I visited a supplier of wafer handling units, which sells to ion implanter builders. It needs a wafer transfer arm drive module: a servo drive, bolted to the outside of a vacuum chamber, that swings an arm inside. It wants 80 a year, each exchanged from outside as one tested unit.

**The arm.** With gripper and wafer it weighs 2 kg, centred 80 mm off the axis, with an inertia of 0.03 kg m². It swings 90 degrees about a level axis, from level to upright, at 360 degrees a second. The output must give 11 N m lasting and 30 N m peak, and take 150 N across the shaft at the arm's hub. Lost motion may be 0.3 degrees. The arm may never run more than 15 degrees past either end.

**Power failure.** The arm must stop and stay put. When a technician frees it for service, it mustn't drop. After a restart the controller must know which way home lies.

**The chamber.** High vacuum inside, clean-room air outside, and no wear particles may reach the wafers. The port is 91 H8 with a 2 x 45 degree mouth and six M6 on a 110 mm circle. The wall around it is flat and clear.

**Room.** At most 340 mm behind the wall, 190 mm from the axis, and 12 kg.

**Connections.** The arm's hub takes a 14 h6 shaft with a 5 mm key, 95 to 109 mm inside the wall's outer face. Gripper air, up to 6 bar, comes in a 4 mm tube and leaves by an M5 port in the shaft's end. The host has a 160 V servo amplifier, 24 V and 5 V, and plugs to MIL-C-26482 12-8, MIL-DTL-38999 III 15-19 and M8 four-pin. Its own air hose and an 8 mm cable run past the module and must be held clear of moving parts.

Our shop turns, mills, grinds, cuts gears and works sheet; outside firms cast, forge, mould, heat-treat, coat and assemble electronics.

---

Three things shape this drive: a shaft that turns through a vacuum wall, an arm that mustn't fall, and 340 mm of depth. I measure stations from the flange's sealing face, minus into the chamber.

**Through the wall**

A lip seal rubs on the shaft and sheds particles beside the wafers. A magnetic coupling through a closed wall has no rubbing seal, but it is a soft spring in a drive that may lose only 0.3 degrees. I choose a magnetic fluid seal. Four ring magnets and five pole rings hold eight rings of fluid on a 24 mm land, across a gap of 0.1 mm. One atmosphere asks 1/8 = 0.13 bar of each ring. I estimate that the seal holds 2.4 bar in all, which is still to be tested.

The pack sits between two stainless 6004 bearings with vacuum grease, centred 42 mm apart. The arm's hub is 58 mm ahead of the front one, so 150 N there loads it with 150 × (58 + 42)/42 = 357 N, which is light for a 6004, whose static rating is over 4 kN. The front bearing is in the vacuum, hence its grease.

The static seal has little room. The port's mouth is 95 mm across, and the bolt holes begin at 110 - 6.6 = 103.4 mm, which leaves a land of 4.2 mm. A face groove for a 2.5 mm cord would leave about half a millimetre on each side. So the O-ring lies in the corner between pilot and flange, and seals in the chamfered mouth.

The body is turned from 304. The shaft is 420, since it must carry the magnets' flux as well as be hardened and ground.

**Balance, air and stops in one lever**

The arm's moment is 2 × 9.81 × 0.08 = 1.6 N m. A brake alone would hold it, but a freed arm would drop. I put a counterweight outside the chamber, opposite the arm. A stainless cylinder of 63 × 45 mm weighs 1.1 kg, and at 142.5 mm from the axis it gives 1.5 N m; lever and stem add a little. In aluminium it would be about 107 mm long and, starting at the same 120 mm, would reach 227 mm from the axis against 190 allowed.

The weight hangs on a 7075 lever, which swings in a window of the housing. Because the swing is short, the air needs no rotary union: the tube plugs into an elbow on the lever, and a drilled gallery leads between two O-rings into the hollow shaft. A key and a squeezed sleeve hold the lever. The estimated grip is 50 N m.

The lever also meets the stops, at 8 degrees below level and 94 above. Arm, weight and rotor come to about 0.06 kg m², so a coasting run at 6.28 rad/s brings 1.2 J. A polyurethane pad of 1,100 N/mm takes that in √(2 × 1.2/1,100,000) = 1.5 mm, with 1.6 kN at about 23 mm from the axis. That is 37 N m, inside the grip.

The window takes one corner of the housing and much of its front register. Three M5 hold it to the flange, and the register is a transition fit, 66.01 mm in 66, because clearance would let the housing shift towards the open side.

**Torque within the depth**

A 60 mm stator with a 30 mm stack gives 1.2 N m lasting. Driving directly at that diameter would take a stack of 11/1.2 × 30 = 275 mm; with 86 mm of flange and housing ahead of it that is 361 mm, already too deep. One planetary stage of 10 to 1 solves it, with the motor at only 600 rpm. A strain-wave gear would have less play, but the target doesn't need it.

The sun has 12 teeth, three planets have 48 and the ring 108, at module 0.5. At 30 N m each planet pin, 15 mm off the axis, carries 30/(3 × 0.015) = 667 N, half from each mesh. Sun and planets are hobbed from 16MnCr5 and case-hardened. The ring is broached in tempered 42CrMo4, shrunk into its case and dowelled. Play of 0.045 mm at the sun and 0.025 mm at the ring gives 0.07/2/15 rad, or 8 minutes of arc.

A bellows coupling rated 18 N m, 36 peak, joins gearhead and output shaft, so that their bearing pairs don't fight. A spring-applied brake of 2 N m on the rotor holds 20 N m at the output. It stops 0.06 kg m² from full speed in about 3.5 degrees, plus its closing time. The host can release it with 24 V.

**Making 80 a year**

At this volume I plan no dies or moulds. Round pieces are turned, with bearing seat and spigot true to each other within 0.02 mm where they centre the gears. Housing, gear case and motor frame are milled from 6061: together they weigh about 1.1 kg, and in steel would add about 2 kg, which is the whole reserve under the 12 kg limit. Most brackets are laser-cut sheet, bent where needed. The ring's broach is the one special tool. Bearings, seals, magnets, stator and rotor, brake, encoder kit, coupling and connectors are bought.

**Knowing where it is**

An encoder of 2,000 lines gives 8,000 counts a motor turn, or 80,000 at the output. It forgets its place without power, so two slotted sensors watch a flag on the lever. The home sensor is dark from the lower stop up to 0 degrees; the other is dark from 48 to 60 and checks each stroke.

Power and feedback leads end in two receptacles on a hollow block on the motor's side. The sensor leads meet in a small box with the M8 socket. A flat link holds the host's cable 159 mm out to the side, and its hose at 120 mm. Held on top of the housing, a straight hose would cross the path of the lever's flag.

**Order of work**

The pole pack is bonded and leak tested, then goes into the feedthrough with its fluid, and the shaft follows. The motor is built and run by itself before it meets the gearhead. The lever goes into the window, the feedthrough's shaft goes through the lever, and the housing is drawn on with screws from behind. Coupling, motor plate and gearmotor follow; two slots in the housing's underside reach the coupling's screws with the lever between home and 12 degrees. Weight and brackets come last. Once the arm's hub, the plugs, the air tube and the bonding strap are off, and the host's hose and cable are out of their holders, six M6 release the whole module.

**Check against the brief**

The model that follows still lacks the limit switches, the guard and the board driver's grade that I ask for below. Its release must wait for them.

- Torque: 1.2 × 10 and 3.3 × 10 N m meet 11 and 30 if gears and seals pass 92 percent; to be tested. At 30 N m the arm's key presses 4.3 kN on about 9 × 2 mm of hub, 240 MPa, so that hub must be steel or clamped as well.
- Speed: 360 degrees a second is 600 rpm at the motor; to be tested on the 160 V bus.
- Side load of 150 N: met by the bearings, and by the shaft: 49 mm behind the hub's middle its 14 mm end sees 150 × 49/267 = 28 MPa. Tripled by the sharp shoulder, and with 30 N m of torque doubled there to 112 MPa of shear, that makes about 210 MPa, and even soft 420 yields only at 345.
- Stroke: met in size, 102 degrees between stops, but missed in direction. The weight rises from level, so the arm opposite it sinks until it hangs. The module must be turned half round on its six screws, and the exchange below worked out anew for that position.
- Overrun: a coasting arm sinks 1.5 mm into the pad, about 12 degrees past level, which is inside 15. With the motor still pushing at its peak, the pad can't stop the lever before it strikes the window's edge, about 2 mm in. The host must cut the torque, so I count this as met for coasting, and as missed under power. A limit switch past each end of the stroke must disable the amplifier but leave the brake's 24 V, so that the lever can still be turned by hand onto its stop and back; its place, and the highest speed that the pad can then stop, have to be worked out. Cutting the bus would come too late: at full speed the upper stop is 4 degrees, or 11 ms, past upright, and the amplifier's capacitors keep their charge for longer.
- Lost motion: 8 minutes from the teeth, an estimated 9 to 15 with the needle bearings, against 18; to be tested.
- Power failure: holding is met, with 20 N m against the arm's 1.6; the stopping angle, with the brake's closing time, is to be tested. Balance is within about 0.1 N m on paper; to be tested with the real arm.
- Home direction: met, since the home sensor is dark below level and light above.
- Exchange as one unit: met. Tested as one: not shown, since only pole pack and motor have a test so far; a leak, torque and stroke test of the finished module has to be laid down. From outside: only in part, since the arm must first be freed inside the chamber. The weight then lacks its balance, and the brake must hold it. So the lever must rest on its lower stop before the arm comes off. There it half covers one of the six M6, so that screw must come out first, while the lever is still raised, and go back last, with the arm on. Question to the buyer: may the chamber be opened for each exchange?
- Vacuum and particles: to be tested. Only the field holds the fluid, and the arm's fitting must keep 6 bar air out of the chamber.
- Depth 305 mm and radius 171 mm: met without the guard that I ask for below.
- Mass: estimated at 10 kg without that guard, against 12; to be weighed with it.
- Port, shaft, air and plugs: met, with a 90.96 mm pilot, six holes on 110 mm, a 14 h6 end with its keyway from 95 to 109 mm, a 4 mm elbow, an M5 port and the three plug types asked for. Cable: met, as it lies crosswise at station 167, where it can turn off before it meets the link bar, and the swinging parts end at 72. Hose: met. It runs along the module, 120 mm from the axis, and can turn up or down before the chamber's wall. At the upper stop the weight reaches 165 × sin 4° + 31.5 × cos 4° = 43 mm to that side, which leaves 73 mm beside an 8 mm hose.

The spot to watch is the weight, which swings 3 mm from the chamber's wall. Tolerances and lean may use almost 2 mm of that. The feedback board may reach 95 °C in lasting duty, so its driver must be a 125 °C grade, which the model doesn't name yet, and the read head's own limit has to be checked. The cover round it and the motor's frame can then burn a hand, and the weight can crush one, so all three need a perforated sheet guard. That need is missed: the guard's fit within 190 mm, its fixing clear of the sensors and the motor's cooling under it have to be worked out.

design.py (build123d, millimetres) builds the pieces and their assembly, and ends with product, the parts list, where each made piece names the folder of its shop programs. Its other words: bodies: what moves as one, the first standing still; joins: how the copies of a body hold; joints: a tree, each at 0 in the pose drawn; stops: copies that meet at the end of a range; couples: gears, screws, belts and cables; cables: drawn only; order: each copy with the way it comes from, and how far; show: about six seconds of the product at work; stands: false if it is held, hung or bolted down; mounted: what a wall, door or bench holds; planet: wheels on a carrier; part_of: the larger machine; yearly: how many are made in a year; spec: the ratings, loads, sizes and flows of such a product; drives: what moves each axis; tools: tool points with their payload; tolerances: datums, sizes and fits that matter, by piece. Part 1 of 4:

FILE: design.py
"""Wafer transfer arm drive module: servo motor, 10 to 1 planetary gearhead, counterweight lever and magnetic fluid feedthrough."""

import math

from build123d import *


# ---------------------------------------------------------------- the stack
# Stations run along x from the flange's sealing face. A coaxial piece is built along its own z;
# its x points to the far side, and its y up.
AXIS_HEIGHT = 61
X_TIP, X_NOSE, X_STEP, X_HOUSING = -111, -54, -31, 11
X_COLLAR, X_LEVER, X_COUPLING, X_PLATE = 13.5, 25, 52, 86
X_GEARHEAD, X_MOTOR, X_REAR, X_END = 98, 180, 269, 305
POSE = 12
SWING = (-8, 94)  # the lever at its two stops
FIT = 0.04  # comes off a spigot
GEAR_FIT = 0.01  # comes off the two spigots that centre the sun on the carrier
OPEN_FIT = 0.01  # goes on the feedthrough's spigot: a transition fit, since the window leaves the housing's register open on one side
PRESS = 0.03  # comes off the holes of planet pins and dowels
DOWEL, DOWEL_SLIP = 3, 0.03  # a dowel is pressed into one piece, and the other slides on
CUP_PRESS = 0.015  # N6 for a drawn cup, which is larger than its name until it is pressed in
WAVE_PRESS = 0.3  # a wave washer is drawn this much higher than it sits
EDGE = 0.5  # lead-in chamfer

PITCH = {2.5: 0.45, 3: 0.5, 4: 0.7, 5: 0.8, 6: 1, 12: 1.5}  # M12 is the cable gland's fine thread
TAP_DRILL = {2.5: 2.05, 3: 2.5, 4: 3.3, 5: 4.2, 6: 5, 12: 10.5}
CLEARANCE = {2.5: 2.9, 3: 3.4, 4: 4.5, 5: 5.5, 6: 6.6}
DRILL_POINT = 118
BEARINGS = {"6004": (20, 42, 12), "6003": (17, 35, 10), "6001": (12, 28, 8), "608": (8, 22, 7)}

# ---------------------------------------------------------------- feedthrough
FLANGE_D, BODY_D, NOSE_D, BODY_END = 122, 91, 72, 13
BOLT_CIRCLE, BOLTS = 110, 6  # six M6 to the chamber
RIM_SPOT_D, RIM_SPOT = 8.5, 1.5  # the screw for the host's bonding strap is sunk in the flange's rim
SLEEVE_D, SLEEVE_LONG, SLEEVE_FLANGE_D, SLEEVE_FLANGE, SLEEVE_CIRCLE = 75, 12, 90.5, 2, 83
CHAMBER_GROOVE_D, CHAMBER_GROOVE = 88.2, 3.15  # O-ring 88 x 2.5 lies against the flange, and seals in the 2 x 45 degree mouth of the chamber's 91 H8 port
SEAL_BORE, SEAL_LAND, SEAL_GAP, NOSE_BORE = 42, 24, 0.1, 26  # a tube backs the front bearing's inner ring through the nose
RAMP, RAMP_LONG = 0.5, 1.4  # 20 degrees, wherever an O-ring passes an edge
X_FRONT_BEARING, X_PACK, X_REAR_BEARING, X_WAVE, X_CLIP = -50, -38, -8, 4, 6
FRONT_POLE, POLE, REAR_POLE, POLE_TIP, POLE_HEEL_D, POLE_SPACER = 5, 3, 3.5, 0.5, 36, 2
MAGNET_D, MAGNET_BORE, MAGNET, MAGNETS = 41.6, 27, 2, 4
FLUID_WIDE = 2  # what a ring of fluid wets of the shaft
SHAFT_D, JOURNAL_D, X_SHOULDER, X_SHAFT_END = 14, 20, 39, 66  # 14 h6 with a DIN 6885 keyway takes the arm's hub
AIR_BORE, AIR_HOLE, X_AIR, X_AIR_GROOVES, AIR_GROOVE_D, AIR_GROOVE = 4.2, 3, 31, (26, 34), 22.4, 2  # gripper air
KEY, KEY_SEAT, KEY_HUB = 5, 3, 2.3  # DIN 6885 for a 14 mm shaft, P9 so that the weight can't rattle
TIP_KEYWAY, LEVER_KEYWAY, CARRIER_KEYWAY = (-109, -95), (39.5, 64.5), (72, 88)

# ---------------------------------------------------------------- housing
HOUSING, HOUSING_CORNER, HOUSING_LONG = 76, 4, X_PLATE - X_HOUSING
TOP = HOUSING / 2
WINDOW_BORE, WINDOW_LONG, WINDOW_NEAR, WINDOW_LOW = 66, 35, -17, -21
COUPLING_BORE, PLATE_BORE, PILOT, PLATE_PILOT, PLATE_REGISTER = 50, 44, 3, 2, 3.5
SCOOP_D, SCOOP_Y, SCOOP_DEEP = 22, -6, 4  # in the motor plate's top
SPARE_HOLES = [(61, 14), (80, -6)]  # tapped in the near wall for the host's clips
HOUSING_SCREWS = [(-31.5, 31.5), (-31.5, -31.5), (31.5, -31.5)]  # they go in from behind; the window takes the fourth corner
HOUSING_CLAMPED, M5_SINK_D, PLATE_SQUARE, PLATE_SINK = 35, 9, 44, 5.5
ACCESS_WIDE, ACCESS_LONG, ACCESS_Y = 8, 16, -9  # slots in the underside reach the coupling's screws, with the lever up to 12 degrees above level
X_STOPS, UPPER_STOP_Z, STOP_BOLT = 32, 22, 30
LOWER_STOP_Y, STOP_SCREW = 23, 16  # sunk in the wall, clear of the chamber's screws
BUFFER_D, BUFFER_PAD, BUFFER_BASE, BUFFER_EDGE = 12, 6, 6, 1  # a pad takes 1.2 J in 1.5 mm, before the lever meets the window's edge
BUFFER_ROOM_D, BUFFER_FLOOR = 14, 28

# ---------------------------------------------------------------- lever and counterweight
HUB_D, HUB_BLEND, HUB_THICK = 36, 5, 10.5
LEVER_WIDE, LEVER_THICK, LEVER_REACH, LEVER_HEEL, LEVER_BOSS_D = 22, 17.5, 100, 15, 28
LEVER_FLARE, LEVER_TAPER = (22.5, 50), (39, 63)  # between these radii the arm grows along the axis, and thins to its tongue
TONGUE, TONGUE_R = 12, 4.5
CLAMP_D, CLAMP_SLOT, CLAMP_SHOULDER_D = 24, 3.2, 28  # the lever's slotted sleeve, which the collar squeezes on the shaft
ELBOW_R, ELBOW_TURN = 68, 100
GALLERY_STEP = 45
COLLAR_WIDE, COLLAR_THICK, COLLAR_REACH, COLLAR_SLIT, COLLAR_SCREW_R = 22, 10.5, 47, 1.5, 22
COLLAR_DOWEL = (34, -6)  # keeps the collar's lug in line with the lever
FORK_WIDE, FORK_CHEEK, FORK_SCREWS, FORK_END = 13, 4, (74, 92), 111
STEM_D, STEM_AT = 12, 9.5  # its axis, from the lever's front face
STEM_PILOT, WEIGHT_SINK = 3, (11, 7)  # the stem centres the weight, and a sunk M6 draws them together
WEIGHT_D, WEIGHT_LONG, WEIGHT_FROM = 63, 45, 120  # it swings 3 mm clear of the chamber's wall
FLAG_T, FLAG_R, FLAG_FROM, FLAG_INSET, FLAG_HIGH = 1.52, 100, 57, 0.5, 29  # the flat blade is set in, so that its corners clear the forks
FLAG_WIDE, FLAG_NECK, FLAG_SCREWS = 22, (82, 87), [(63, 0), (83, 0)]
COUPLING_D, COUPLING_LONG, COUPLING_HUB, COUPLING_SCREW_R = 40, 34, 12, 13

# ---------------------------------------------------------------- brackets
THIN_SHEET, PLATE_SHEET, LINK_SHEET = 2.28, 0.61, 4.76
X_POST, POST_WALL, POST_FOOT, POST_UPRIGHT, POST_FLARE, POST_TOP = 74.5, 4, (-22, 38), (6, 48), (46, 60), 84
X_POST_SCREWS, POST_SCREWS, POST_DOWELS = 78.5, (-16, 22), (8, 32)
BRACKET_BOLTS = [(28, 67.5), (28, 78.5)]
SECTOR_DOWELS = [(20, 73), (42, 64)]
X_SENSOR_PLATE = X_PLATE - POST_WALL - THIN_SHEET
SECTOR_IN, SECTOR_OUT, SECTOR, SECTOR_TAB = 80, 128, (-12, 63), (15, 59)
# The blade covers 6 degrees to each side: it darkens the home sensor from 0 down to the lower stop, and passes the other on every stroke
SENSOR_ANGLES, SENSOR_SCREWS = (-6, 54), 19
SENSOR_TRAVEL, SENSOR_CABLE_SLOT = 2, 5
GUSSET_Y, GUSSET_Z, GUSSET_HIGH, GUSSET_FOOT, GUSSET_HEAD = 42, 53, 31, 48, 55
GUSSET_DEEP, GUARD_LONG, SHELF_HOLE = 46, 66, (5, 15)
X_JUNCTION_SCREWS, JUNCTION_Z = (97, 130), 76
X_JUNCTION, JUNCTION_DEEP, JUNCTION_LOW, JUNCTION_KNEE, JUNCTION_TOP = (92, 134, 140), 22, 45, 63, 83  # above the knee its end leans with the guard
JUNCTION_ROOM, JUNCTION_ROOM_DEEP = [(106, 53), (132, 53), (132, 67), (124, 75), (106, 75)], 19.5  # for the splices
JUNCTION_WALL, JUNCTION_LEAD_D = JUNCTION_ROOM[0][1] - JUNCTION_LOW, 6  # floor and roof, which the gland's thread and the splitter's neck line
X_GLAND, GLAND_Y, GLAND_THREAD = 126, 52, 12
X_SPLITTER, SPLITTER_Y, SPLITTER_SCREWS, SPLITTER_FOOT = 118.5, 55.5, (16.5, -8.5), 3.5
LINK_BAR_FROM, LINK_BAR_Y, LINK_BAR_Z, LINK_BAR_HIGH, LINK_SEAT_Y = 65, (-48, -41), -28, 12, -61
X_LINK_BAR_SCREWS = (70, 80)
X_LINK, LINK_WIDE, LINK_ROOT, LINK_PIN, LINK_SCREW_Y, LINK_SCREWS = 157, 22, -51, -159, -56, 9
HOSE_PIN = -110  # the hose's clip lies on top of the link, and the cable's under it

# ---------------------------------------------------------------- gearhead
FRAME, FRAME_RELIEF, FRAME_RELIEF_R, FRAME_EDGE_R = 70, 11, 6, 1.5
END_PLATE = 8
FRAME_SEAT, FRAME_REGISTER, MOUNT_PILOT, MOUNT_SQUARE = 62, 59, 50, 58
TIE, TIE_ACROSS, TIE_BORE = (19, 30), (30, 19), 5.5  # screws along the frame's walls, and the holes that the long ones pass
CASE_SPIGOT, CASE_GROOVE, CASE_GROOVE_DEEP = 6, (2.2, 4.2), 1.2  # an O-ring of 1.5 on each spigot shuts the gear room
CASE_LEAD_ANGLE = 30  # leads these O-rings into the case
MODULE, SUN, PLANET, RING, PLANETS, SHIFT = 0.5, 12, 48, 108, 3, 0.3
SUN_BACKLASH, PLANET_BACKLASH, RING_BACKLASH = 0.03, 0.015, 0.015  # off each tooth: 8 minutes of arc at the output once the ring is shrunk in
RATIO, ORBIT = 1 + RING / SUN, MODULE * (SUN + PLANET) / 2
X_GEAR_SEAL, X_CARRIER_END, X_CARRIER_BEARINGS, X_DISC, X_GEARS = 95.5, 71, (109, 124), 141, 149
GEAR_ROOM, THRUST_WASHER, PLANET_WIDE, PLANET_PIN, PLANET_BORE = 12, 0.5, 10.7, 8, 12
CARRIER_D, CARRIER_PLATE, SPACER_CIRCLE = 52, 4, 43
RING_LONG, RING_SKIRT_D, RING_SHRINK = 19.5, 55.5, 0.05
RING_PIN, RING_PIN_LONG, RING_PIN_DEEP, X_RING_PINS = 4, 6, 2.2, 164.5  # solid dowels that end blind in the ring
X_SUN, SUN_WIDE, SUN_NECK_D, SUN_NECK, SUN_SHANK, SUN_LONG, X_SUN_PIN = 149.5, 11.5, 4.9, 19.5, 7, 39, 185
X_RATING_PLATE, RATING_PLATE, X_TYPE_PLATE, TYPE_PLATE = 146, (64, 36), 246, (34, 28)

# ---------------------------------------------------------------- motor
X_ROTOR_NOSE, X_MOTOR_BEARINGS, X_ROTOR_END = 171, (182, 269.5), 289
X_STACK, STACK, STATOR_D, STATOR_BORE, SLOTS, END_TURN = 197, 30, 60, 36, 12, 4.5
ROTOR_D, ROTOR_SEAT, POLES, X_SEAT_END = 35, 14, 8, 227.5
BRAKE_D, BRAKE_LONG, BRAKE_CIRCLE, BRAKE_BORE, BRAKE_KEYWAY = 56, 34, 48, 10, (258, 266)
BRAKE_FLANGE, BRAKE_DISC, BRAKE_MIDDLE, BRAKE_PLATE, BRAKE_GAP, BRAKE_HUB = 3, 3, 1.5, 3, 0.1, 16
X_BRAKE_HUB, BRAKE_HUB_LONG, BRAKE_SHOULDER_D, X_BRAKE_CLIP = 257, 10, 12.5, 267.1  # the hub lies between a shoulder and a circlip, and stands out of the discs at both ends
COVER_D, COVER_WALL, REAR_RIM, REAR_LONG, X_COVER_SCREWS, COVER_SCREWS = 86, 2, 2, 12, 276, (40, 220)
TIE_HEAD, CABLE_SLOT, CABLE_SLOT_R = 3, (20, 5), 36.5  # the slot passes the feedback cable's 12-way JST GH plug
X_ENCODER, DISC_D, DISC_HIGH, READ_R = 282, 40, 7, 16
BOARD_D, BOARD_T, BOARD_FLAT, BOARD_CIRCLE, BOARD_HOLE, STANDOFF = 68, 1.6, 29, 58, 3.2, 12
X_BOARD = X_REAR + REAR_LONG + STANDOFF
X_BOX, BOX, BOX_WALL, BOX_FLOOR, LID_T, LID_SCREWS, BOX_SCREW_Y = 248.5, (29, 48, 11), 2, 2, 1.52, (11, 20.5), 13
BOX_SLOT, BOX_CORNER = (18, 12), 3.5
X_POWER, X_FEEDBACK, X_BLOCK_FROM, BLOCK_WIDE, BLOCK_THICK = 214, 253, 199, 32, 9
CHANNEL_WIDE, CHANNEL_DEEP, X_EARTH, EARTH_Z = 14, 6.5, 239.5, -4
LEAD_WINDOWS = [(206, 236, CHANNEL_WIDE), (243, X_REAR + 5, 19)]  # from, to, wide: the frame is open behind each receptacle
# Box-mount receptacles, MIL-C-26482 12-8 and MIL-DTL-38999 III 15-19: flange, screw square, barrel, barrel length, rear boss, contacts
POWER, FEEDBACK = (26.2, 20.6, 19, 11, 17.1, 8), (31, 24.6, 25.4, 21, 22, 19)
POWER_PORT, FEEDBACK_PORT = 17.5, 23  # the panel cut-outs of these shells
RECEPTACLE_FLANGE, RECEPTACLE_BOSS, SOLDER_CUP = 1.6, 5.5, 2.5

UP, DOWN = (Align.CENTER, Align.CENTER, Align.MIN), (Align.CENTER, Align.CENTER, Align.MAX)
PLUS_X, MINUS_X, PLUS_Y, MINUS_Y, PLUS_Z, MINUS_Z = (1, 0, 0), (-1, 0, 0), (0, 1, 0), (0, -1, 0), (0, 0, 1), (0, 0, -1)


# ================================================================ helpers
def polar(r, degrees):
    return r * math.cos(math.radians(degrees)), r * math.sin(math.radians(degrees))


def circle_of(d, count, first=0):
    return [polar(d / 2, first + 360 * k / count) for k in range(count)]


def corners(x, y):
    return [(x, y), (-x, y), (-x, -y), (x, -y)]


def chamfered(profile):
    """A turned profile, rows of (diameter, z) or (diameter, z, chamfer), as (radius, z) points."""
    rows, points = [Vector(row[0] / 2, row[1]) for row in profile], []
    for k, row in enumerate(profile):
        ways = [(rows[(k + step) % len(rows)] - rows[k]).normalized() * row[2] for step in (-1, 1)] if len(row) > 2 else [Vector()]
        points += [((rows[k] + way).X, (rows[k] + way).Y) for way in ways]
    return points


def half_section(profile):
    with BuildSketch(Plane.XZ) as section:
        with BuildLine():
            Polyline(*chamfered(profile), close=True)
        make_face()
    return section.sketch


def outline(points):
    """A face through (x, y) or (x, y, corner radius) points."""
    with BuildSketch() as face:
        with BuildLine():
            Polyline(*[p[:2] for p in points], close=True)
        make_face()
        for x, y, r in (p for p in points if len(p) > 2):
            fillet(face.vertices().sort_by_distance((x, y, 0))[0], r)
    return face.sketch


def hole(at, along, d, depth, **more):
    """A drilled hole; depth is that of the full diameter. More: through, ream, counterbore (d, depth)."""
    return dict(at=tuple(at), along=along, d=d, depth=depth, **more)


def tapped(at, along, size, depth, through=False):
    return hole(at, along, TAP_DRILL[size], depth + (0 if through else round(3 * PITCH[size], 1)), tap=size, tap_depth=depth, through=through)


def dowelled(at, along, depth, through=False, slip=False):
    return hole(at, along, DOWEL + (DOWEL_SLIP if slip else -PRESS), depth, through=through, ream=True)


def drill(holes):
    """Cuts the holes into the piece that is being built."""
    for h in holes:
        r = h["d"] / 2
        point = 0 if h.get("through") else r / math.tan(math.radians(DRILL_POINT / 2))
        wall = [(h["d"], h["depth"]), (0, h["depth"] + point)]
        if "tap" in h:
            wall = [(h["tap"], 0), (h["tap"], h["tap_depth"]), *([(0, h["depth"])] if h["through"] else [(h["d"], h["tap_depth"]), *wall])]
        elif "counterbore" in h:
            wall = [(h["counterbore"][0], 0), h["counterbore"], (h["d"], h["counterbore"][1]), *wall]
        else:
            wall = [(h["d"], 0), *wall]
        mouth = Plane(h["at"], z_dir=h["along"])
        revolve(mouth * half_section([(0, 0), *wall]), axis=Axis(h["at"], h["along"]), mode=Mode.SUBTRACT)


def seat(d, mouth, floor, edge=EDGE, lead_long=EDGE):
    """Bores a seat with its lead-in into the piece that is being built."""
    lead = [(d + 2 * edge, mouth), (d, mouth + math.copysign(lead_long, floor - mouth))] if edge else [(d, mouth)]
    revolve(half_section([(0, mouth), *lead, (d, floor), (0, floor)]), axis=Axis.Z, mode=Mode.SUBTRACT)


def keyway(ends, shaft_d, wide=KEY, deep=KEY_SEAT):
    """Mills a closed keyway into the +y side of the shaft that is being built."""
    with BuildSketch(Plane((0, shaft_d / 2 - deep, sum(ends) / 2), x_dir=PLUS_Z, z_dir=PLUS_Y)) as seat:
        SlotOverall(ends[1] - ends[0], wide)
    extrude(seat.sketch, amount=deep, dir=PLUS_Y, mode=Mode.SUBTRACT)


def hub_keyway(bore, wide=KEY, deep=KEY_HUB):
    with BuildSketch() as slot:
        Rectangle(wide, bore / 2 + deep, align=(Align.CENTER, Align.MIN))
    return slot.sketch


def bend_frame(start, end):
    """Lies on a sheet's edge, with the sheet on the side of its +y."""
    return Plane((*start, 0), x_dir=Vector(*end) - Vector(*start), z_dir=PLUS_Z)


def fold(start, end, t, way, flange):
    """Bends a flange up (way 1) or down (-1) from an edge of the sheet that is being built; the inside radius is t."""
    frame, long = bend_frame(start, end), math.dist(start, end)
    centre = 2 * t if way > 0 else -t
    edge = frame * (Plane.XZ * outline([(0, 0), (long, 0), (long, t), (0, t)]))
    revolve(edge, axis=Axis(frame.from_local_coords((0, 0, centre)), -frame.x_dir * way), revolution_arc=90)
    face = Plane((0, -1.5 * t, centre), x_dir=PLUS_X, z_dir=(0, -way, 0))
    extrude(frame * (face * flange), amount=t / 2, both=True)


def flank(teeth, shift, thinner, radii):
    """Half the angle that an involute tooth covers at each radius, in degrees."""
    pressure, pitch_r = math.radians(20), MODULE * teeth / 2
    involute = lambda angle: math.tan(angle) - angle
    half = (MODULE * (math.pi / 2 + 2 * shift * math.tan(pressure)) - thinner) / 2 / pitch_r + involute(pressure)
    return [math.degrees(half - involute(math.acos(min(pitch_r * math.cos(pressure) / r, 1)))) for r in radii]


def tooth_radii(teeth, shift, below, above):
    pitch_r = MODULE * (teeth / 2 + shift)
    return pitch_r - below * MODULE, pitch_r, pitch_r + above * MODULE


def gear_face(teeth, shift, thinner, below=1.25, above=1):
    """An involute gear with a tooth on +x. With more above than below it is the room inside a ring gear."""
    root, middle, tip = tooth_radii(teeth, shift, below, above)
    low = root + (below - 1) * MODULE  # the root is rounded within the tip clearance
    start = max(low, MODULE * teeth / 2 * math.cos(math.radians(20)))
    radii = (start, middle, tip)
    halves, edges = flank(teeth, shift, thinner, radii), []
    for at in (360 * k / teeth for k in range(teeth)):
        rising, falling = ([polar(r, at + side * half) for r, half in zip(radii, halves)] for side in (-1, 1))
        gap = polar(low, at + halves[0]), polar(root, at + 180 / teeth), polar(low, at + 360 / teeth - halves[0])
        edges += [*(Edge.make_three_point_arc(*arc) for arc in (rising, falling, gap)), Edge.make_line(rising[2], falling[2])]
        if start > low:
            edges += [Edge.make_line(polar(low, at - halves[0]), rising[0]), Edge.make_line(falling[0], gap[0])]
    return Face(Wire(edges))


def make_ring(outside, bore, long):
    with BuildPart() as ring:
        with BuildSketch():
            Circle(outside / 2)
            Circle(bore / 2, mode=Mode.SUBTRACT)
        extrude(amount=long)
    return ring.part


# ================================================================ feedthrough
BODY_OUTSIDE = [(NOSE_D, X_NOSE, 1), (NOSE_D, X_STEP), (BODY_D - FIT, X_STEP, EDGE), (BODY_D - FIT, 0), (FLANGE_D, 0, EDGE), (FLANGE_D, X_HOUSING, EDGE),
                (WINDOW_BORE + OPEN_FIT, X_HOUSING), (WINDOW_BORE + OPEN_FIT, BODY_END, EDGE)]
BODY_INSIDE = [(SEAL_BORE + 2 * RAMP, BODY_END), (SEAL_BORE, BODY_END - RAMP_LONG), (SEAL_BORE, X_FRONT_BEARING), (POLE_HEEL_D, X_FRONT_BEARING),
               (POLE_HEEL_D, X_FRONT_BEARING - 0.5), (NOSE_BORE, X_FRONT_BEARING - 0.5), (NOSE_BORE, X_NOSE, EDGE)]
CHAMBER_RAMP = [(BODY_D - FIT, -CHAMBER_GROOVE - RAMP_LONG), (BODY_D - FIT - 2 * RAMP, -CHAMBER_GROOVE)]  # eases the O-ring into its groove
BODY_CLIP_GROOVE = (44.5, X_CLIP - 0.1, X_CLIP + 1.75)  # DIN 472 for a 42 bore
BODY_RAMP = [(SEAL_BORE + 2 * RAMP, BODY_CLIP_GROOVE[1]), (SEAL_BORE, BODY_CLIP_GROOVE[1] - RAMP_LONG)]  # leads the pole pack's O-ring out of that groove
BODY_FLANGE_HOLES = [hole((x, y, X_HOUSING), MINUS_Z, CLEARANCE[6], X_HOUSING, through=True) for x, y in circle_of(BOLT_CIRCLE, BOLTS)]
BODY_HOUSING_HOLES = [hole((x, y, X_HOUSING), MINUS_Z, TAP_DRILL[5], 7.8, tap=5, tap_depth=6.4, through=False) for x, y in HOUSING_SCREWS]  # blind, so that the flange stays tight
BODY_RIM_SPOT = hole((0, FLANGE_D / 2, X_HOUSING / 2), MINUS_Y, RIM_SPOT_D, RIM_SPOT, through=True)
BODY_RIM_HOLE = [tapped((0, FLANGE_D / 2 - RIM_SPOT, X_HOUSING / 2), MINUS_Y, 4, 7.5)]
BODY_SLEEVE_HOLES = [tapped((x, y, X_STEP), PLUS_Z, 4, 5.5) for x, y in circle_of(SLEEVE_CIRCLE, BOLTS, 30)]


def groove(floor, start, end, mouth):
    """Turns a groove into the piece that is being built, between two diameters."""
    revolve(half_section([(floor, start), (floor, end), (mouth, end), (mouth, start)]), axis=Axis.Z, mode=Mode.SUBTRACT)


def make_feedthrough_body():
    with BuildPart() as body:
        revolve(half_section(BODY_OUTSIDE + BODY_INSIDE), axis=Axis.Z)
        groove(CHAMBER_GROOVE_D, -CHAMBER_GROOVE, 0, BODY_D + 1)
        revolve(half_section([*CHAMBER_RAMP, (BODY_D - FIT, -CHAMBER_GROOVE)]), axis=Axis.Z, mode=Mode.SUBTRACT)
        groove(*BODY_CLIP_GROOVE, SEAL_BORE - 1)
        revolve(half_section([*BODY_RAMP, (SEAL_BORE, BODY_CLIP_GROOVE[1])]), axis=Axis.Z, mode=Mode.SUBTRACT)
        drill([*BODY_FLANGE_HOLES, *BODY_HOUSING_HOLES, *BODY_SLEEVE_HOLES, BODY_RIM_SPOT, *BODY_RIM_HOLE])
    return body.part


SLEEVE_OUTSIDE = [(SLEEVE_D, -SLEEVE_LONG, 0.3), (SLEEVE_D, -SLEEVE_FLANGE), (SLEEVE_FLANGE_D, -SLEEVE_FLANGE, 0.3), (SLEEVE_FLANGE_D, 0, 0.3)]
SLEEVE_INSIDE = [(NOSE_D + 0.1, 0, EDGE), (NOSE_D + 0.1, -SLEEVE_LONG, 0.3)]
SLEEVE_HOLES = [hole((x, y, 0), MINUS_Z, CLEARANCE[4], SLEEVE_FLANGE, through=True) for x, y in circle_of(SLEEVE_CIRCLE, BOLTS, 30)]


def make_guide_sleeve():
    """Leads the nose into the chamber's port, so that stainless steel doesn't rub on the wall."""
    with BuildPart() as sleeve:
        revolve(half_section(SLEEVE_OUTSIDE + SLEEVE_INSIDE), axis=Axis.Z)
        drill(SLEEVE_HOLES)
    return sleeve.part


SHAFT_CLIP_GROOVE = (19, X_WAVE, X_WAVE + 1.3)  # DIN 471 for a 20 shaft
SHAFT_OUTSIDE = [(SHAFT_D, X_TIP, EDGE), (SHAFT_D, X_NOSE + 1), (JOURNAL_D, X_NOSE + 1, EDGE), (JOURNAL_D, X_PACK), (SEAL_LAND, X_PACK, EDGE),
                 (SEAL_LAND, X_REAR_BEARING, 0.3), (JOURNAL_D, X_REAR_BEARING), (JOURNAL_D, X_WAVE + 0.5), (JOURNAL_D - FIT, X_WAVE + 0.5),
                 (JOURNAL_D - FIT, X_SHOULDER - RAMP_LONG), (JOURNAL_D - 2 * RAMP, X_SHOULDER), (SHAFT_D - FIT, X_SHOULDER), (SHAFT_D - FIT, X_SHAFT_END, EDGE)]
SHAFT_PORTS = [tapped((0, 0, X_TIP), PLUS_Z, 5, 8, True), tapped((0, 0, X_SHAFT_END), MINUS_Z, 5, 8, True)]  # the arm's fitting seals the front port from the vacuum
SHAFT_AIR_HOLE = [hole((JOURNAL_D / 2, 0, X_AIR), MINUS_X, AIR_HOLE, JOURNAL_D / 2 - 1, through=True)]
SHAFT_WAIST = [(JOURNAL_D, X_AIR + AIR_HOLE / 2 + RAMP_LONG), (JOURNAL_D - 2 * RAMP, X_AIR + AIR_HOLE / 2), (JOURNAL_D - 2 * RAMP, X_AIR - AIR_HOLE / 2),
               (JOURNAL_D, X_AIR - AIR_HOLE / 2 - RAMP_LONG)]  # keeps the hole's edge off the O-ring that it passes


def make_output_shaft():
    with BuildPart() as shaft:
        revolve(half_section([(AIR_BORE, X_TIP), *SHAFT_OUTSIDE, (AIR_BORE, X_SHAFT_END)]), axis=Axis.Z)
        groove(*SHAFT_CLIP_GROOVE, JOURNAL_D + 1)
        revolve(half_section(SHAFT_WAIST), axis=Axis.Z, mode=Mode.SUBTRACT)
        keyway(TIP_KEYWAY, SHAFT_D)
        keyway(LEVER_KEYWAY, SHAFT_D)
        drill(SHAFT_PORTS + SHAFT_AIR_HOLE)
    return shaft.part


POLE_D, POLE_BORE = SEAL_BORE - FIT, SEAL_LAND + 2 * SEAL_GAP
POLE_GROOVE = (39.6, 1.5, 3.5)  # O-ring 39 x 1.5
POLE_INSIDE = [(POLE_BORE, POLE), (POLE_BORE, 0)]
POLE_RECESS = (MAGNET_BORE, POLE_TIP, POLE - POLE_TIP)


def pole_outside(long):
    return [(POLE_D, 0, 0.3), (POLE_D, long, 0.3)]


def end_pole_inside(long):
    return [(POLE_BORE, long), (POLE_BORE, long - POLE_TIP), (POLE_HEEL_D, 0)]


def make_front_pole_ring():
    with BuildPart() as pole:
        revolve(half_section(pole_outside(FRONT_POLE) + end_pole_inside(FRONT_POLE)), axis=Axis.Z)
        groove(*POLE_GROOVE, SEAL_BORE + 1)
    return pole.part


def make_rear_pole_ring():
    with BuildPart() as pole:
        revolve(half_section(pole_outside(REAR_POLE) + end_pole_inside(REAR_POLE)), axis=Axis.Z)
    return pole.part


def make_pole_ring():
    """A recess in the bore leaves two tips, each of which holds a ring of fluid."""
    with BuildPart() as pole:
        revolve(half_section(pole_outside(POLE) + POLE_INSIDE), axis=Axis.Z)
        groove(*POLE_RECESS, SEAL_LAND)
    return pole.part


POLE_SPACER_OUTSIDE, POLE_SPACER_INSIDE = pole_outside(POLE_SPACER), [(POLE_HEEL_D, POLE_SPACER), (POLE_HEEL_D, 0)]


def make_pole_spacer():
    """Not magnetic: keeps the seal's flux out of a bearing."""
    with BuildPart() as spacer:
        revolve(half_section(POLE_SPACER_OUTSIDE + POLE_SPACER_INSIDE), axis=Axis.Z)
    return spacer.part


def make_fluid_ring():
    """Fills the gap between a pole tip and the shaft, where the field holds it."""
    with BuildPart() as fluid:
        revolve(half_section([(SEAL_LAND, -FLUID_WIDE / 2), (POLE_BORE, -POLE_TIP / 2), (POLE_BORE, POLE_TIP / 2), (SEAL_LAND, FLUID_WIDE / 2)]), axis=Axis.Z)
    return fluid.part


# ================================================================ housing
def housing_face():
    with BuildSketch() as face:
        Rectangle(HOUSING, HOUSING)
        chamfer(face.vertices(), HOUSING_CORNER)
    return face.sketch


MOUNT_SCREWS, PLATE_SCREWS = corners(MOUNT_SQUARE / 2, MOUNT_SQUARE / 2), corners(PLATE_SQUARE / 2, PLATE_SQUARE / 2)
X_COUPLING_SCREWS = (X_COUPLING + COUPLING_HUB / 2, X_COUPLING + COUPLING_LONG - COUPLING_HUB / 2)
LINK_BAR_MIDDLE = LINK_BAR_Z + LINK_BAR_HIGH / 2
HOUSING_SINK = HOUSING_LONG - HOUSING_CLAMPED
HOUSING_FRONT_HOLES = [hole((x, y, 0), PLUS_Z, CLEARANCE[5], HOUSING_CLAMPED, through=True) for x, y in HOUSING_SCREWS]
HOUSING_REAR_HOLES = [*(hole((x, y, HOUSING_LONG), MINUS_Z, CLEARANCE[5], HOUSING_SINK + 1, through=True, counterbore=(M5_SINK_D, HOUSING_SINK)) for x, y in HOUSING_SCREWS),
                      *(tapped((x, y, HOUSING_LONG), MINUS_Z, 5, 11) for x, y in PLATE_SCREWS)]
HOUSING_TOP_HOLES = [*(tapped((y, TOP, X_POST_SCREWS - X_HOUSING), MINUS_Y, 3, 7.5) for y in POST_SCREWS),
                     *(dowelled((y, TOP, X_POST_SCREWS - X_HOUSING), MINUS_Y, 4) for y in POST_DOWELS)]
HOUSING_SIDE_HOLES = [*(tapped((-TOP, LINK_BAR_MIDDLE, x - X_HOUSING), PLUS_X, 4, 8) for x in X_LINK_BAR_SCREWS),
                      tapped((-TOP, UPPER_STOP_Z, X_STOPS - X_HOUSING), PLUS_X, 6, 13, True),
                      tapped((LOWER_STOP_Y, -TOP, X_STOPS - X_HOUSING), PLUS_Y, 6, 13, True),
                      *(tapped((-TOP, z, x - X_HOUSING), PLUS_X, 4, 6) for x, z in SPARE_HOLES)]
BUFFER_ROOMS = [hole((WINDOW_NEAR + 2, UPPER_STOP_Z, X_STOPS - X_HOUSING), MINUS_X, BUFFER_ROOM_D, BUFFER_FLOOR + WINDOW_NEAR + 2, through=True),
                hole((LOWER_STOP_Y, WINDOW_LOW + 2, X_STOPS - X_HOUSING), MINUS_Y, BUFFER_ROOM_D, BUFFER_FLOOR + WINDOW_LOW + 2, through=True)]
ACCESS_SLOTS = [Plane((ACCESS_Y, -TOP, x - X_HOUSING), x_dir=PLUS_X, z_dir=MINUS_Y) for x in X_COUPLING_SCREWS]
ACCESS_DEEP = 21


def make_housing():
    with BuildPart() as housing:
        extrude(housing_face(), amount=HOUSING_LONG)
        revolve(half_section([(0, 0), (WINDOW_BORE + 2 * EDGE, 0), (WINDOW_BORE, EDGE), (WINDOW_BORE, WINDOW_LONG), (COUPLING_BORE, WINDOW_LONG),
                              (COUPLING_BORE, HOUSING_LONG - EDGE), (COUPLING_BORE + 2 * EDGE, HOUSING_LONG), (0, HOUSING_LONG)]), axis=Axis.Z, mode=Mode.SUBTRACT)
        with Locations((WINDOW_NEAR, WINDOW_LOW)):  # the lever swings in this window
            Box(HOUSING, HOUSING, WINDOW_LONG, align=Align.MIN, mode=Mode.SUBTRACT)
        with BuildSketch(*ACCESS_SLOTS):
            SlotOverall(ACCESS_LONG, ACCESS_WIDE)
        extrude(amount=-ACCESS_DEEP, mode=Mode.SUBTRACT)
        drill(HOUSING_FRONT_HOLES + HOUSING_REAR_HOLES + HOUSING_TOP_HOLES + HOUSING_SIDE_HOLES + BUFFER_ROOMS)
    return housing.part


PLATE = X_GEARHEAD - X_PLATE
PLATE_HOLES = [*(tapped((x, y, PLATE), MINUS_Z, 5, PLATE, True) for x, y in MOUNT_SCREWS),
               *(hole((x, y, PLATE), MINUS_Z, CLEARANCE[5], PLATE, through=True, counterbore=(M5_SINK_D, PLATE_SINK)) for x, y in PLATE_SCREWS)]
SCOOP = Plane((SCOOP_Y, TOP, 0), x_dir=PLUS_Z, z_dir=PLUS_Y)


def make_motor_plate():
    with BuildPart() as plate:
        extrude(housing_face(), amount=PLATE)
        Cylinder((COUPLING_BORE - FIT) / 2, PLATE_PILOT, align=DOWN)
        Hole(PLATE_BORE / 2)
        with Locations((0, 0, PLATE)):
            Cylinder(MOUNT_PILOT / 2, PLATE_REGISTER, align=DOWN, mode=Mode.SUBTRACT)
        chamfer(plate.faces().sort_by(Axis.Z)[0].outer_wire().edges(), EDGE)
        with Locations(SCOOP):
            Cylinder(SCOOP_D / 2, SCOOP_DEEP, align=DOWN, mode=Mode.SUBTRACT)
        drill(PLATE_HOLES)
    return plate.part


# ================================================================ lever and counterweight
def arm_face(edge, heel=HUB_D):
    """A round hub with an arm along +x; edge is the arm's upper side, from the hub to its tip."""
    root = edge[0][1]
    with BuildSketch() as face:
        Circle(HUB_D / 2)
        add(outline([*((x, -y, *r) for x, y, *r in edge), *reversed(edge)]))
        fillet([v for v in face.vertices() if abs(abs(v.Y) - root) < 0.01 and v.X < HUB_D / 2], HUB_BLEND)
        with Locations((-heel, 0)):
            Rectangle(HUB_D, HUB_D, align=(Align.MAX, Align.CENTER), mode=Mode.SUBTRACT)
    return face.sketch


def lever_face():
    return arm_face([(0, LEVER_WIDE / 2), (LEVER_TAPER[0], LEVER_WIDE / 2, 10), (LEVER_TAPER[1], TONGUE / 2, 10), (LEVER_REACH, TONGUE / 2, TONGUE_R)], LEVER_HEEL)


def collar_face():
    return arm_face([(0, COLLAR_WIDE / 2), (COLLAR_REACH, COLLAR_WIDE / 2, 2)])


LEVER_LONG, CLAMP_END, LEVER_STEP = X_COUPLING - X_LEVER, X_COLLAR - X_LEVER, X_SHOULDER - X_LEVER
CLAMP_ROOT = CLAMP_END + COLLAR_THICK
AIR_GROOVES = [(AIR_GROOVE_D, x - X_LEVER, x + AIR_GROOVE - X_LEVER) for x in X_AIR_GROOVES]  # O-rings 20 x 1.5
LEVER_GALLERY = [tapped((-LEVER_HEEL, 0, X_AIR - X_LEVER), PLUS_X, 5, 7), hole((JOURNAL_D / 2 - 1, 0, X_AIR - X_LEVER), PLUS_X, AIR_BORE, GALLERY_STEP - JOURNAL_D / 2 + 1),
                 hole((GALLERY_STEP, 0, X_AIR - X_LEVER), PLUS_X, AIR_HOLE, ELBOW_R - GALLERY_STEP)]  # a stepped hole, drilled through the heel and plugged there
LEVER_PORT = [tapped((ELBOW_R, 0, 0), PLUS_Z, 5, 5.2)]
LEVER_FORK_HOLES = [hole((r, TONGUE / 2, STEM_AT), MINUS_Y, CLEARANCE[5], TONGUE, through=True) for r in FORK_SCREWS]
LEVER_FLAG_HOLES = [tapped((x, y, LEVER_THICK), MINUS_Z, 3, 6) for x, y in FLAG_SCREWS]
LEVER_DOWEL_HOLE = [dowelled((*COLLAR_DOWEL, 0), PLUS_Z, 4.5)]


def make_lever():
    """Carries the counterweight, meets both stops, and leads the gripper's air from the elbow into the shaft."""
    with BuildPart() as lever:
        extrude(lever_face(), amount=LEVER_THICK, dir=PLUS_Z)
        flare = outline([(-HUB_D, HUB_THICK), (LEVER_FLARE[0], HUB_THICK), (LEVER_FLARE[1], LEVER_THICK), (-HUB_D, LEVER_THICK)])
        extrude(Plane.XZ * flare, amount=HUB_D, both=True, mode=Mode.SUBTRACT)
        revolve(half_section([(0, CLAMP_END), (CLAMP_D - FIT, CLAMP_END, EDGE), (CLAMP_D - FIT, CLAMP_ROOT), (CLAMP_SHOULDER_D, CLAMP_ROOT), (CLAMP_SHOULDER_D, 0), (0, 0)]), axis=Axis.Z)
        Cylinder(LEVER_BOSS_D / 2, LEVER_LONG, align=UP)
        seat(JOURNAL_D, CLAMP_END, LEVER_STEP)
        seat(SHAFT_D, LEVER_STEP, LEVER_LONG)
        with Locations((0, 0, CLAMP_END)), PolarLocations(0, 2, angular_range=180):
            Box(HUB_D, CLAMP_SLOT, COLLAR_THICK, align=UP, mode=Mode.SUBTRACT)
        for room in AIR_GROOVES:
            groove(*room, JOURNAL_D - 1)
        extrude(hub_keyway(SHAFT_D), amount=LEVER_LONG, mode=Mode.SUBTRACT)
        drill(LEVER_GALLERY + LEVER_PORT + LEVER_FORK_HOLES + LEVER_FLAG_HOLES + LEVER_DOWEL_HOLE)
    return lever.part


COLLAR_HOLES = [tapped((COLLAR_SCREW_R, -COLLAR_WIDE / 2, COLLAR_THICK / 2), PLUS_Y, 6, COLLAR_WIDE / 2, True),
                hole((COLLAR_SCREW_R, COLLAR_WIDE / 2, COLLAR_THICK / 2), MINUS_Y, CLEARANCE[6], COLLAR_WIDE / 2, through=True)]
COLLAR_DOWEL_HOLE = [hole((*COLLAR_DOWEL, COLLAR_THICK), MINUS_Z, DOWEL + 0.3, COLLAR_THICK, through=True)]  # leaves the jaw room to close


def make_stop_collar():
    """Squeezes the lever's sleeve on the shaft, so that the lever has no play."""
    with BuildPart() as collar:
        extrude(collar_face(), amount=COLLAR_THICK, dir=PLUS_Z)
        seat(CLAMP_D, COLLAR_THICK, 0)
        Box(COLLAR_REACH, COLLAR_SLIT, COLLAR_THICK, align=(Align.MIN, Align.CENTER, Align.MIN), mode=Mode.SUBTRACT)
        drill(COLLAR_HOLES + COLLAR_DOWEL_HOLE)
    return collar.part


FORK_PLAY = 0.1  # the fork slides on, and its screws draw the cheeks shut
FORK_GAP, FORK_ROOT, FORK_ROOT_R = TONGUE + FORK_PLAY, LEVER_REACH + 1, 4.5
FORK_FROM, FORK_TOP, STEM_END = FORK_SCREWS[0] - FORK_WIDE / 2, FORK_GAP / 2 + FORK_CHEEK, WEIGHT_FROM + STEM_PILOT
FORK_TOP_HOLES = [hole((r, 0, FORK_TOP), MINUS_Z, CLEARANCE[5], FORK_CHEEK, through=True) for r in FORK_SCREWS]
FORK_LOW_HOLES = [tapped((r, 0, -FORK_TOP), PLUS_Z, 5, FORK_CHEEK, True) for r in FORK_SCREWS]
STEM_HOLE = [tapped((STEM_END, 0, 0), MINUS_X, 6, 12)]


def fork_face(end=FORK_END):
    with BuildSketch() as face:
        with Locations((FORK_SCREWS[0], 0)):
            Circle(FORK_WIDE / 2)
            Rectangle(end - FORK_SCREWS[0], FORK_WIDE, align=(Align.MIN, Align.CENTER))
    return face.sketch


def fork_gap(start=FORK_FROM):
    half = FORK_GAP / 2
    return Plane.XZ * outline([(start, -half), (FORK_ROOT, -half, FORK_ROOT_R), (FORK_ROOT, half, FORK_ROOT_R), (start, half)])


def make_stem():
    """Two round-ended cheeks grip the lever's tongue; x counts from the output's axis."""
    with BuildPart() as stem:
        extrude(fork_face(), amount=FORK_TOP, both=True)
        extrude(fork_gap(FORK_FROM - 1), amount=FORK_WIDE, both=True, mode=Mode.SUBTRACT)
        revolve(Plane.YZ * half_section([(0, FORK_END), (STEM_D - FIT, FORK_END), (STEM_D - FIT, STEM_END, EDGE), (0, STEM_END)]), axis=Axis.X)
        drill(FORK_TOP_HOLES + FORK_LOW_HOLES + STEM_HOLE)
    return stem.part


WEIGHT_OUTSIDE = [(WEIGHT_D, 0, EDGE), (WEIGHT_D, WEIGHT_LONG, EDGE)]
WEIGHT_SEAT = WEIGHT_LONG - WEIGHT_SINK[1]
WEIGHT_INSIDE = [(WEIGHT_SINK[0], WEIGHT_LONG, EDGE), (WEIGHT_SINK[0], WEIGHT_SEAT), (CLEARANCE[6], WEIGHT_SEAT), (CLEARANCE[6], STEM_PILOT), (STEM_D, STEM_PILOT),
                 (STEM_D, 0, EDGE)]


def make_counterweight():
    with BuildPart() as weight:
        revolve(half_section(WEIGHT_OUTSIDE + WEIGHT_INSIDE), axis=Axis.Z)
    return weight.part


def with_holes(face, d, places):
    with BuildSketch() as sheet:
        add(face)
        with Locations(*places):
            Circle(d / 2, mode=Mode.SUBTRACT)
    return sheet.sketch


def flag_sheet():
    """The flat face and its bends: (start, end, thickness, way, flange)."""
    bend, half, high = FLAG_R - FLAG_INSET - 1.5 * FLAG_T, FLAG_WIDE / 2, FLAG_HIGH - 2 * FLAG_T
    edge = [(FLAG_FROM, TONGUE / 2, 2), (FLAG_NECK[0], TONGUE / 2, 2), (FLAG_NECK[1], half, 2), (bend, half)]
    leg = with_holes(outline([*((x, -y, *r) for x, y, *r in edge), *reversed(edge)]), CLEARANCE[3], FLAG_SCREWS)
    return leg, [((bend, -half), (bend, half), FLAG_T, 1, outline([(0, 0), (FLAG_WIDE, 0), (FLAG_WIDE, high, 1), (0, high, 1)]))]


def make_sensor_flag():
    leg, (blade,) = flag_sheet()
    with BuildPart() as flag:
        extrude(leg, amount=FLAG_T, dir=PLUS_Z)
        fold(*blade)
    return flag.part


# ================================================================ brackets
POST_LONG = X_PLATE - X_POST
POST_BOLT_HOLES = [*(hole((-y, z - TOP, POST_WALL), MINUS_Z, CLEARANCE[4], POST_WALL, through=True) for y, z in BRACKET_BOLTS),
                   *(dowelled((-y, z - TOP, POST_WALL), MINUS_Z, POST_WALL, True) for y, z in SECTOR_DOWELS)]
POST_FOOT_HOLES = [*(hole((-y, 0, X_PLATE - X_POST_SCREWS), PLUS_Y, CLEARANCE[3], POST_WALL, through=True) for y in POST_SCREWS),
                   *(dowelled((-y, 0, X_PLATE - X_POST_SCREWS), PLUS_Y, POST_WALL, True, slip=True) for y in POST_DOWELS)]


def post_face():
    (near, far), (front, back), high = (-y for y in POST_FOOT), (-y for y in POST_UPRIGHT), POST_TOP - TOP
    return outline([(far, 0), (near, 0), (near, POST_WALL), (front, POST_WALL, 6), (front, high, 2), (back, high, 2), (back, POST_FLARE[1] - TOP, 6), (far, POST_FLARE[0] - TOP, 10)])


def make_post():
    """Built from its back face toward the lever; its foot stands on y = 0."""
    with BuildPart() as post:
        extrude(post_face(), amount=POST_WALL, dir=PLUS_Z)
        with Locations((-POST_FOOT[1], 0)):
            Box(POST_FOOT[1] - POST_FOOT[0], POST_WALL, POST_LONG, align=Align.MIN)
        drill(POST_BOLT_HOLES + POST_FOOT_HOLES)
    return post.part


def sensor_plate_face():
    near, low = SECTOR_TAB
    with BuildSketch() as face:
        with BuildLine():
            outer = CenterArc((0, 0), SECTOR_OUT, SECTOR[0], SECTOR[1] - SECTOR[0])
            inner = CenterArc((0, 0), SECTOR_IN, SECTOR[0], SECTOR[1] - SECTOR[0])
            Line(outer @ 0, inner @ 0)
            Line(outer @ 1, inner @ 1)
        make_face()
        fillet(face.vertices(), 4)
        add(outline([(near, low, 4), (SECTOR_IN, low), (SECTOR_IN, POST_TOP), (near, POST_TOP, 4)]))  # the tab that lies on the post
        with Locations(*BRACKET_BOLTS):
            Circle(CLEARANCE[4] / 2, mode=Mode.SUBTRACT)
        for angle in SENSOR_ANGLES:  # each sensor is set along three slots
            for offset, wide in ((-SENSOR_SCREWS / 2, CLEARANCE[3]), (0, SENSOR_CABLE_SLOT), (SENSOR_SCREWS / 2, CLEARANCE[3])):
                arc = Edge.make_three_point_arc(*(polar(FLAG_R + offset, angle + k * SENSOR_TRAVEL) for k in (-1, 0, 1)))
                SlotArc(arc, wide, mode=Mode.SUBTRACT)
    return face.sketch


SECTOR_DOWEL_HOLES = [dowelled((y, z, THIN_SHEET), MINUS_Z, THIN_SHEET, True, slip=True) for y, z in SECTOR_DOWELS]


def make_sensor_plate():
    with BuildPart() as plate:
        extrude(sensor_plate_face(), amount=THIN_SHEET, dir=PLUS_Z)
        drill(SECTOR_DOWEL_HOLES)
    return plate.part


def on_gusset(x, z):
    """A station and a height in the plane of the gusset bracket's upright."""
    return x - X_PLATE, z - GUSSET_Z

def gusset_bracket_sheet():
    """The upright, seen from the near side, with its corner at the origin; shelf and side come forward, the guard goes back."""
    t, high = THIN_SHEET, GUSSET_HIGH
    bend, clear = 2 * t, 3 * t
    foot, head = (GUSSET_FOOT, clear + 2), (GUSSET_HEAD, high)
    upright = outline([(clear, bend), (GUSSET_FOOT - t, bend), (GUSSET_FOOT - t, foot[1]), foot, head, (bend, high), (bend, clear + 2), (clear, clear + 2)])
    screws = [on_gusset(x, JUNCTION_Z) for x in X_JUNCTION_SCREWS]
    shelf_wide, side_high, guard_high, deep = GUSSET_FOOT - t - clear, high - clear - 2, math.dist(foot, head), GUSSET_DEEP - bend
    shelf = outline([(0, 0), (shelf_wide, 0), (shelf_wide, 1), (3, deep - 1, 2), (0, deep - 1, 1)])
    side = outline([(0, 0), (side_high, 0), (side_high, deep, 2), (6, deep, 4), (0, deep - 12)])
    bolts = [(GUSSET_Z + high - z, GUSSET_Y - bend - y) for y, z in BRACKET_BOLTS]
    guard = outline([(0, 0), (guard_high, 0), (guard_high, 16), (3, GUARD_LONG, 1), (0, GUARD_LONG, 1)])
    return with_holes(upright, CLEARANCE[3], screws), [((clear, bend), (GUSSET_FOOT - t, bend), t, 1, with_holes(shelf, CLEARANCE[3], [SHELF_HOLE])),
                                                       ((bend, high), (bend, clear + 2), t, 1, with_holes(side, CLEARANCE[4], bolts)), (foot, head, t, -1, guard)]


def make_gusset_bracket():
    upright, (shelf, side, guard) = gusset_bracket_sheet()
    with BuildPart() as bracket:
        extrude(upright, amount=THIN_SHEET, dir=PLUS_Z)
        fold(*shelf)
        fold(*side)
        fold(*guard)
    return bracket.part


JUNCTION_HOLES = [tapped((*on_gusset(x, JUNCTION_Z), 0), MINUS_Z, 3, 9) for x in X_JUNCTION_SCREWS]
SPLITTER_HOLES = [tapped((*on_gusset(X_SPLITTER + side * SPLITTER_SCREWS[0], JUNCTION_TOP), GUSSET_Y - SPLITTER_Y - SPLITTER_SCREWS[1]), MINUS_Y, 3, 5.5) for side in (-1, 1)]
JUNCTION_LEAD_HOLE = [hole((*on_gusset(X_SPLITTER, JUNCTION_TOP), GUSSET_Y - SPLITTER_Y), MINUS_Y, JUNCTION_LEAD_D, JUNCTION_WALL + 1, through=True)]
GLAND_HOLE = [tapped((*on_gusset(X_GLAND, JUNCTION_LOW), GUSSET_Y - GLAND_Y), PLUS_Y, GLAND_THREAD, JUNCTION_WALL + 4, True)]


def junction_face():
    start, foot, head = X_JUNCTION
    points = [(start, JUNCTION_LOW, 2), (foot, JUNCTION_LOW, 1), (foot, JUNCTION_KNEE, 8), (head, JUNCTION_TOP, 1), (start, JUNCTION_TOP, 2)]
    return outline([(*on_gusset(x, z), r) for x, z, r in points])


def junction_room():
    return outline([(*on_gusset(x, z), BOX_CORNER) for x, z in JUNCTION_ROOM])


def make_junction_box():
    """Carries the splitter and the gland; its open side, z = 0, is shut by the gusset bracket."""
    with BuildPart() as box:
        extrude(junction_face(), amount=JUNCTION_DEEP, dir=MINUS_Z)
        extrude(junction_room(), amount=JUNCTION_ROOM_DEEP, dir=MINUS_Z, mode=Mode.SUBTRACT)
        drill(JUNCTION_HOLES + SPLITTER_HOLES + JUNCTION_LEAD_HOLE + GLAND_HOLE)
    return box.part


LINK_BAR_SIDE_HOLES = [hole((x - X_LINK, LINK_BAR_Y[0], LINK_BAR_HIGH / 2), PLUS_Y, CLEARANCE[4], -TOP - LINK_BAR_Y[0], through=True) for x in X_LINK_BAR_SCREWS]
LINK_SCREW_PLACES = [(side * LINK_SCREWS / 2, LINK_SCREW_Y) for side in (-1, 1)]
LINK_BAR_TOP_HOLES = [tapped((x, y, LINK_BAR_HIGH), MINUS_Z, 3, 7) for x, y in LINK_SCREW_PLACES]


def link_bar_face():
    (out, back), start, pad, half = LINK_BAR_Y, LINK_BAR_FROM - X_LINK, X_PLATE - X_LINK, LINK_WIDE / 2
    return outline([(start, out, 1), (-half, out, 4.5), (-half, LINK_SEAT_Y, 1), (half, LINK_SEAT_Y, 1), (half, back, 1), (pad + 6, back, 4.5), (pad, -TOP), (start, -TOP)])


def make_link_bar():
    with BuildPart() as bar:
        extrude(link_bar_face(), amount=LINK_BAR_HIGH, dir=PLUS_Z)
        drill(LINK_BAR_SIDE_HOLES + LINK_BAR_TOP_HOLES)
    return bar.part


def link_face():
    with BuildSketch() as face:
        with Locations((0, LINK_PIN)):
            Rectangle(LINK_WIDE, LINK_ROOT - LINK_PIN, align=(Align.CENTER, Align.MIN))
            Circle(LINK_WIDE / 2)
            Circle(CLEARANCE[5] / 2, mode=Mode.SUBTRACT)
        fillet(face.vertices().group_by(Axis.Y)[-1], 1)
        with Locations((0, HOSE_PIN)):
            Circle(CLEARANCE[5] / 2, mode=Mode.SUBTRACT)
        with Locations(*LINK_SCREW_PLACES):
            Circle(CLEARANCE[3] / 2, mode=Mode.SUBTRACT)
    return face.sketch


def make_link():
    """Holds the host's cable and hose away from the swinging weight."""
    with BuildPart() as link:
        extrude(link_face(), amount=LINK_SHEET)
    return link.part


def plate_face(size):
    with BuildSketch() as face:
        RectangleRounded(*size, 2)
    return face.sketch


def make_rating_plate(size=RATING_PLATE):
    with BuildPart() as plate:
        extrude(plate_face(size), amount=PLATE_SHEET)
    return plate.part


def make_type_plate():
    return make_rating_plate(TYPE_PLATE)


# ================================================================ gearhead
def frame_points():
    """The square frame with a relief for a mounting screw in each corner."""
    half, inner = FRAME / 2, FRAME / 2 - FRAME_RELIEF
    quarter = [(half, inner, FRAME_EDGE_R), (inner, inner, FRAME_RELIEF_R), (inner, half, FRAME_EDGE_R)]
    return [(x * c - y * s, x * s + y * c, r) for c, s in ((1, 0), (0, 1), (-1, 0), (0, -1)) for x, y, r in quarter]


def tie_holes(place, long):
    """The holes for four long screws, drilled from both ends."""
    return [[hole((x, y, z), way, TIE_BORE, long / 2, through=True) for x, y in corners(*place)] for z, way in ((0, PLUS_Z), (long, MINUS_Z))]


CARRIER_BORE, CARRIER_SEAT = BEARINGS["6003"][1], BEARINGS["6003"][0]
CARRIER_FRONT, CARRIER_BACK = X_CARRIER_BEARINGS[0] - X_GEARHEAD, X_CARRIER_BEARINGS[1] + BEARINGS["6003"][2] - X_GEARHEAD
GEAR_FLANGE_BLANK, GEAR_FLANGE_R, FLANGE_HEAD = 97, 4, 4.5
GEAR_HUB_END, GEAR_SEAL_FLOOR = CARRIER_BACK + 5, X_GEAR_SEAL + 7 - X_GEARHEAD
GEAR_FLANGE_OUTSIDE = [(MOUNT_PILOT - FIT, -PILOT, EDGE), (MOUNT_PILOT - FIT, 0), (GEAR_FLANGE_BLANK, 0), (GEAR_FLANGE_BLANK, END_PLATE), (FRAME_REGISTER - GEAR_FIT, END_PLATE),
                       (FRAME_REGISTER - GEAR_FIT, END_PLATE + CASE_SPIGOT, EDGE), (46, END_PLATE + CASE_SPIGOT), (46, GEAR_HUB_END, EDGE)]
GEAR_FLANGE_INSIDE = [(CARRIER_BORE, GEAR_HUB_END, EDGE), (CARRIER_BORE, CARRIER_FRONT), (30, CARRIER_FRONT), (30, GEAR_SEAL_FLOOR), (CARRIER_BORE, GEAR_SEAL_FLOOR),
                      (CARRIER_BORE, -PILOT, EDGE)]
GEAR_CLIP_GROOVE = (37, CARRIER_BACK - 0.1, CARRIER_BACK + 1.5)  # DIN 472 for a 35 bore
GEAR_FLANGE_GROOVE = (FRAME_REGISTER - 2 * CASE_GROOVE_DEEP, *(END_PLATE + z for z in CASE_GROOVE))  # O-ring 56 x 1.5
GEAR_FLANGE_HOLES = [*(hole((x, y, 0), PLUS_Z, CLEARANCE[5], END_PLATE, through=True) for x, y in MOUNT_SCREWS),
                     *(hole((x, y, 0), PLUS_Z, CLEARANCE[4], END_PLATE, through=True, counterbore=(7.5, FLANGE_HEAD)) for x, y in corners(*TIE) + corners(*TIE_ACROSS))]


def gear_flange_face():
    with BuildSketch() as face:
        RectangleRounded(FRAME, FRAME, GEAR_FLANGE_R)
    return face.sketch


def make_gear_flange():
    with BuildPart() as flange:
        revolve(half_section(GEAR_FLANGE_OUTSIDE + GEAR_FLANGE_INSIDE), axis=Axis.Z)
        extrude(gear_flange_face(), amount=FRAME, both=True, mode=Mode.INTERSECT)
        groove(*GEAR_CLIP_GROOVE, CARRIER_BORE - 1)
        groove(*GEAR_FLANGE_GROOVE, FRAME_REGISTER + 1)
        drill(GEAR_FLANGE_HOLES)
    return flange.part


X_CASE = X_GEARHEAD + END_PLATE
CASE_LONG = X_MOTOR - X_CASE
CASE_SEATS = [(FRAME_SEAT, CASE_LONG, X_GEARS - X_CASE), (FRAME_REGISTER, 0, X_GEARS - X_CASE)]  # diameter, mouth, floor
